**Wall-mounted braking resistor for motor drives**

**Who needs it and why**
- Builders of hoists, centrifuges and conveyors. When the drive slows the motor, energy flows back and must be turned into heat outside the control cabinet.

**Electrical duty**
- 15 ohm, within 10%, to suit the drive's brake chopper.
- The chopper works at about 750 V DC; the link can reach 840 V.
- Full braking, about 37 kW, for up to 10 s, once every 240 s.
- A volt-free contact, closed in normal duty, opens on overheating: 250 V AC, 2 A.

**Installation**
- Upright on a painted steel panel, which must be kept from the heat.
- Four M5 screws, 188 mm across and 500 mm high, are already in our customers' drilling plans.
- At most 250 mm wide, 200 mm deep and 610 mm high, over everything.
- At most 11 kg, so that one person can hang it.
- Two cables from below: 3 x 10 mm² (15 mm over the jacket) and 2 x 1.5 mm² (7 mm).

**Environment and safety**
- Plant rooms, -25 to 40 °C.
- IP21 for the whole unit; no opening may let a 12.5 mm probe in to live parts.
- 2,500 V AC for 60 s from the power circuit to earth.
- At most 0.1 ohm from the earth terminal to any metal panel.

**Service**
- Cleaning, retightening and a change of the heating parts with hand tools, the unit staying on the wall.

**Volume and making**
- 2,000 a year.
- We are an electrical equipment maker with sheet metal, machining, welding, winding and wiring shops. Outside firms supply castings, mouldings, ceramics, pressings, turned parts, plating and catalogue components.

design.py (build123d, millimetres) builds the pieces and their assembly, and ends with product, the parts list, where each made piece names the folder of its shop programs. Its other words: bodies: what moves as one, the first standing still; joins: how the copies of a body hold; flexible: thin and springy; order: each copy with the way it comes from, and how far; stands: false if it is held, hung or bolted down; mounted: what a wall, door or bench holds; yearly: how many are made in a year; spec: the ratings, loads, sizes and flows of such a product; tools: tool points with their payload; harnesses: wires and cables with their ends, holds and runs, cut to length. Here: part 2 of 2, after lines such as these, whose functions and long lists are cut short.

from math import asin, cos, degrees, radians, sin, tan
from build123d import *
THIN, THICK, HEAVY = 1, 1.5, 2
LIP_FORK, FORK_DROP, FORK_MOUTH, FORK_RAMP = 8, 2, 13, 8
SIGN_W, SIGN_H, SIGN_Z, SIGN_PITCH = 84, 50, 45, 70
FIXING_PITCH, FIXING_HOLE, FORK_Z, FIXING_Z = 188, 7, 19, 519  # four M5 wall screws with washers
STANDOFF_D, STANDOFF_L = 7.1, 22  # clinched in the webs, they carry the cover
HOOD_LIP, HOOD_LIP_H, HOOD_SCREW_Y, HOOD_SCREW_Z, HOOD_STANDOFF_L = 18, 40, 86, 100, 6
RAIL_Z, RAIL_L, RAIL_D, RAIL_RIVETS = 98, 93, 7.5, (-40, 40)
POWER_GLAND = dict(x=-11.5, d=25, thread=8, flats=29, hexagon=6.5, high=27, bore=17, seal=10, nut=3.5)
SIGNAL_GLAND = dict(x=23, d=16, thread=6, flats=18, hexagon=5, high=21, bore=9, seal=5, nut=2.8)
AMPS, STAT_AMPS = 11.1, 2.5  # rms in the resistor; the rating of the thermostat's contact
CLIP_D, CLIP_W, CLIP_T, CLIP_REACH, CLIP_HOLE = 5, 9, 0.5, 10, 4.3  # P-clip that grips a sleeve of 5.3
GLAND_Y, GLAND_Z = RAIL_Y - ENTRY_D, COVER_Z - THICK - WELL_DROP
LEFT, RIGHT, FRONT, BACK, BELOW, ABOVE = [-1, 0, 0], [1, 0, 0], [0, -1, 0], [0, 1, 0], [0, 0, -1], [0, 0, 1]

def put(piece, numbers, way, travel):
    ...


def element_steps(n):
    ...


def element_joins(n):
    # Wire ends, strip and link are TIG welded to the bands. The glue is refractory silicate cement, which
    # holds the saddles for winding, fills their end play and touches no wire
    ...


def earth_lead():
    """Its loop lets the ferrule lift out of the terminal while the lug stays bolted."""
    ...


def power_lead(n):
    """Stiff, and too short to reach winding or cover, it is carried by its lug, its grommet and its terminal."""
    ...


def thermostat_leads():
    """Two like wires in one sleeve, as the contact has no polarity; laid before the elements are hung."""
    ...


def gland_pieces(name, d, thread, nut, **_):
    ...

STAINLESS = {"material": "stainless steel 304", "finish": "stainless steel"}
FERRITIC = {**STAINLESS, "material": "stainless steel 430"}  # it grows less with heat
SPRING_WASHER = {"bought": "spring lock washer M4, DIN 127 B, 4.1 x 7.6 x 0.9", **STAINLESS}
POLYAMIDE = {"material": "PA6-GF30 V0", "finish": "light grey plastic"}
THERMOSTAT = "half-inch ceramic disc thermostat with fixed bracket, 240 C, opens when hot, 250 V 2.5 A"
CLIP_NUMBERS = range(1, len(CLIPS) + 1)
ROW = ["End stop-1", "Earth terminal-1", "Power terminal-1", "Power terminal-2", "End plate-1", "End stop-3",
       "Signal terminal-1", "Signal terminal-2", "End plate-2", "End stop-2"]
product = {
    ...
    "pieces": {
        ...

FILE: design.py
        "Carrier": {"folder": "carrier", **FERRITIC},
        "Saddle": {"folder": "saddle", "material": "ceramic steatite", "finish": "#ddd5c6 ceramic"},
        "Resistor winding": {"folder": "winding", "material": "kanthal FeCrAl", "finish": "dark grey steel",
                             "flexible": True},  # one long wire off the reel
        "Terminal band": {"folder": "terminal_band", **STAINLESS},
        "Edge cap": {"folder": "edge_cap", "material": "ceramic C410", "finish": "#cfc4b6 ceramic"},
        "Series link": {"folder": "series_link", **STAINLESS},
        "Lead strip": {"folder": "lead_strip", **STAINLESS, "finish": "nickel"},
        "Thermostat bracket": {"folder": "thermostat_bracket", **STAINLESS},
        "Edge cap screw": {"bought": "ISO7045 M3x8", **STAINLESS},
        "Ring lug": {"bought": "bare ring terminal 4 mm2, M4, DIN 46234 4-6, nickel-plated", "material": "copper", "finish": "nickel"},
        "Lug screw": {"bought": "ISO7045 M4x10", **STAINLESS},
        "Conical washer": {"bought": "conical spring washer M4, DIN 6796, 4.3 x 9 x 1", **STAINLESS,
                           "material": "stainless spring steel 301"},
        "Spring washer": SPRING_WASHER,
        "Nut": {"bought": "ISO4032 M4", **STAINLESS},
        "Earth screw": {"bought": "ISO7045 M4x12"},
        "Thermostat": {"bought": THERMOSTAT, "material": "steatite ceramic", "finish": "white ceramic", "grams": 5.6},
        "Thermostat cap": {"bought": THERMOSTAT, "material": "aluminium", "finish": "aluminium", "grams": 2.3},
        "Thermostat screw": {"bought": "ISO7045 M3x8", **STAINLESS},
        "Thermostat washer": {"bought": "spring lock washer M3, DIN 127 B, 3.1 x 6.2 x 0.8", **STAINLESS},
        "Thermostat nut": {"bought": "ISO4032 M3", **STAINLESS},
        "Receptacle": {"bought": "6.3 mm push-on receptacle, insulated by a glass fibre sleeve",
                       "material": "nickel-plated steel", "finish": "white plastic", "grams": 1},
        "Lead clip": {"bought": f"P-clip {CLIP_D} mm, band {CLIP_W} wide with round edges, plain stainless, M4", **STAINLESS},
        "Clip stud": {"bought": "STUD M4x10"},
        "Clip washer": SPRING_WASHER,
        "Clip nut": {"bought": "ISO4032 M4", **STAINLESS},
        "Rail": {"bought": f"DIN rail 35 x 7.5, {RAIL_L} long", "material": "steel", "finish": "zinc steel"},
        "Earth terminal": {"bought": "earth rail terminal 10 mm2", **POLYAMIDE, "finish": "green plastic", "grams": 25},
        "Power terminal": {"bought": "screw rail terminal 10 mm2 57 A 1000 V", **POLYAMIDE, "grams": 14.3},
        "Signal terminal": {"bought": "screw rail terminal 2.5 mm2 24 A 800 V", **POLYAMIDE, "grams": 7.3},
        "End plate": {"bought": "end plate for rail terminals", **POLYAMIDE, "grams": 2.3},
        "End stop": {"bought": "screw end clamp for 35 mm rail", **POLYAMIDE, "grams": 10},
        "Grommet": {"bought": "silicone grommet for a 10 mm hole, 10 x 7, 1.5 mm panel", "material": "silicone",
                    "finish": "black rubber"},
        **gland_pieces("Power", **POWER_GLAND),
        **gland_pieces("Signal", **SIGNAL_GLAND),
        "Rail rivet": {"bought": "RIVET 4x4"},
        "Plate rivet": {"bought": "RIVET 4x3.5"},
        "Leg rivet": {"bought": "RIVET 4x3.5"},
        "Bracket rivet": {"bought": "RIVET 4x2.5"},
        "Clinch nut": {"bought": "CLINCH M4"},
        "Gland plate screw": {"bought": "ISO7045 M4x8"},
        "Carrier stud": {"bought": "STUD M4x10"},
        "Hood standoff": {"bought": f"STANDOFF M4x{HOOD_STANDOFF_L}"},
        "Hood screw": {"bought": "ISO7045 M4x8"},
        "Standoff": {"bought": f"STANDOFF M4x{STANDOFF_L}"},
        "Cover screw": {"bought": "ISO7045 M4x8"},
        "Warning sign": {"bought": f"hot surface warning sign, printed aluminium {SIGN_W} x {SIGN_H} x {THIN}, two holes",
                         "material": "aluminium", "finish": "yellow plastic"},
        "Roof rivet": {"bought": "RIVET 4x2.5"},
        "Sign rivet": {"bought": "RIVET 4x2.5"},
    },
    "bodies": {"frame": ["Chassis-1"]},
    "joins": [*element_joins(1), *element_joins(2),
              *[[f"End stop-{n}", "Rail-1", "clamp"] for n in (1, 2, 3)],
              # Sprung push-ons, which pull off by hand
              *[[f"Receptacle-{n}", "Thermostat-1", "press"] for n in (1, 2)],
              # Self-clinching: the sheet flows into an undercut, with no interference
              *[[f"Hood standoff-{n}", "Terminal tray-1", "press"] for n in (1, 2)],
              *[[f"Clinch nut-{n}", "Bottom plate-1", "press"] for n in (1, 2)],
              *[[f"Carrier stud-{n}", "Chassis-1", "press"] for n in range(1, 9)],
              *[[f"Clip stud-{n}", "Chassis-1", "press"] for n in CLIP_NUMBERS],
              *[[f"Standoff-{n}", "Chassis-1", "press"] for n in (1, 2, 3, 4)]],
    "harnesses": [earth_lead(), thermostat_leads(), power_lead(1), power_lead(2)],
    "order": [
        {"put": ["Chassis-1"]}, put("Standoff", [1, 2], RIGHT, 30), put("Standoff", [3, 4], LEFT, 30),  # from the duct
        put("Carrier stud", range(1, 9), BACK, 60), put("Clip stud", CLIP_NUMBERS, BACK, 60),
        put("Earth screw", [1], BACK, 60), put("Nut", [12], FRONT, 20),  # drawn tight on the bare chassis
        put("Thermostat bracket", [1], FRONT, 20), put("Bracket rivet", [1, 2], FRONT, 50),
        {"group": "tray", "steps": [
            {"put": ["Terminal tray-1"]}, put("Hood standoff", [1], RIGHT, 10), put("Hood standoff", [2], LEFT, 10)]},
        {"put": ["@tray"], "from": FRONT, "travel": 50},
        {"group": "terminals",
         "steps": [{"put": ["Rail-1"]}, *[{"put": [copy], "from": RIGHT, "travel": RAIL_L} for copy in ROW]]},
        {"put": ["@terminals"], "from": FRONT, "travel": 80}, put("Rail rivet", [1, 2], FRONT, 80),
        put("Ring lug", [3], FRONT, 80), put("Spring washer", [9], FRONT, 80), put("Nut", [9], FRONT, 80),
        put("Grommet", [1], LEFT, 20), put("Grommet", [2, 3], RIGHT, 20),
        {"group": "floor", "steps": [{"put": ["Bottom plate-1"]}, put("Clinch nut", [1, 2], ABOVE, 30)]},
        {"put": ["@floor"], "from": BELOW, "travel": 70}, put("Plate rivet", [1, 2, 3], FRONT, 30),
        put("Leg rivet", [1, 2], BELOW, 30),
        {"put": ["Thermostat-1", "Thermostat cap-1"], "from": BELOW, "travel": 30},
        put("Thermostat screw", [1, 2], BELOW, 30), put("Thermostat washer", [1, 2], ABOVE, 70),
        put("Thermostat nut", [1, 2], ABOVE, 70), put("Receptacle", [1, 2], BELOW, 20),
        *[put(piece, CLIP_NUMBERS, FRONT, 20) for piece in ("Lead clip", "Clip washer", "Clip nut")],  # round the sleeve
        *element_steps(1), *element_steps(2),
        {"group": "bank", "steps": [  # welded in a jig
            {"put": ["@element 1"]}, put("Series link", [1], RIGHT, 30),
            {"put": ["@element 2"], "from": RIGHT, "travel": 30}]},
        {"put": ["@bank"], "from": FRONT, "travel": 140},
        put("Spring washer", range(1, 9), FRONT, 140), put("Nut", range(1, 9), FRONT, 140),
        *[put(piece, [n], way, 30) for piece in ("Ring lug", "Lug screw") for n, way in ((1, LEFT), (2, RIGHT))],
        *[put(piece, [n], way, 30) for piece, first in (("Conical washer", 1), ("Nut", 10))
          for n, way in enumerate((RIGHT, LEFT), first)],
        {"group": "glands", "steps": [
            {"put": ["Gland plate-1"]}, put("Power gland", [1], BELOW, 30), put("Power locknut", [1], ABOVE, 20),
            put("Signal gland", [1], BELOW, 30), put("Signal locknut", [1], ABOVE, 20)]},
        {"put": ["@glands"], "from": BELOW, "travel": 50}, put("Gland plate screw", [1, 2], BELOW, 50),
        put("Terminal hood", [1], FRONT, 150), put("Hood screw", [1], LEFT, 20), put("Hood screw", [2], RIGHT, 20),
        {"group": "cage", "steps": [
            {"put": ["Cover-1"]}, put("Roof", [1], ABOVE, 30), put("Roof rivet", range(1, 5), BELOW, 30),
            put("Warning sign", [1], FRONT, 20), put("Sign rivet", [1, 2], FRONT, 30)]},
        {"put": ["@cage"], "path": [[0, 0, FORK_DROP], [0, -190, 0]]},
        put("Cover screw", [1, 2], LEFT, 20), put("Cover screw", [3, 4], RIGHT, 20),
    ],
    "stands": False,
    "mounted": ["Chassis-1"],  # upright on a steel panel; the installer brings the four M5 screws
    "spec": {"size": [225, 183, 602], "grams": 10000, "watts": 1850, "watts_lost": 1850, "cooling": "AN",
             "volts": 840, "hz": 0, "amps": AMPS,  # chopped DC: highest volts, rms amps; pulses of 50 to 58 A
             "ka": 5,  # an assumed earth fault, which the drive's fuses must clear; the unit has none
             "bil_kv": 8,  # by its 8 mm of clearance
             "ip": 21,  # the roof keeps drips off the top slots; to be tested
             # The cover comes off for service; the whole unit then needs its cables and wall screws undone
             "swap": {"pull": FRONT, "grip": "Cover-1", "release": "screws", "live": False, "tools": True},
             "hot": {f"Resistor winding-{n}": 760 for n in (1, 2)},  # as a full pulse ends; 450 under steady load
             "mates": [["Rail-1", "DIN rail"], ["Power terminal-1", "DIN foot"],
                       ["Chassis-1", f"holes {FIXING_PITCH}"],  # two holes, and two forks 500 below them
                       *[["Gland plate-1", f"gland hole M{g['d']}", [g["x"], GLAND_Y, GLAND_Z], BELOW]
                         for g in (POWER_GLAND, SIGNAL_GLAND)]]},
}
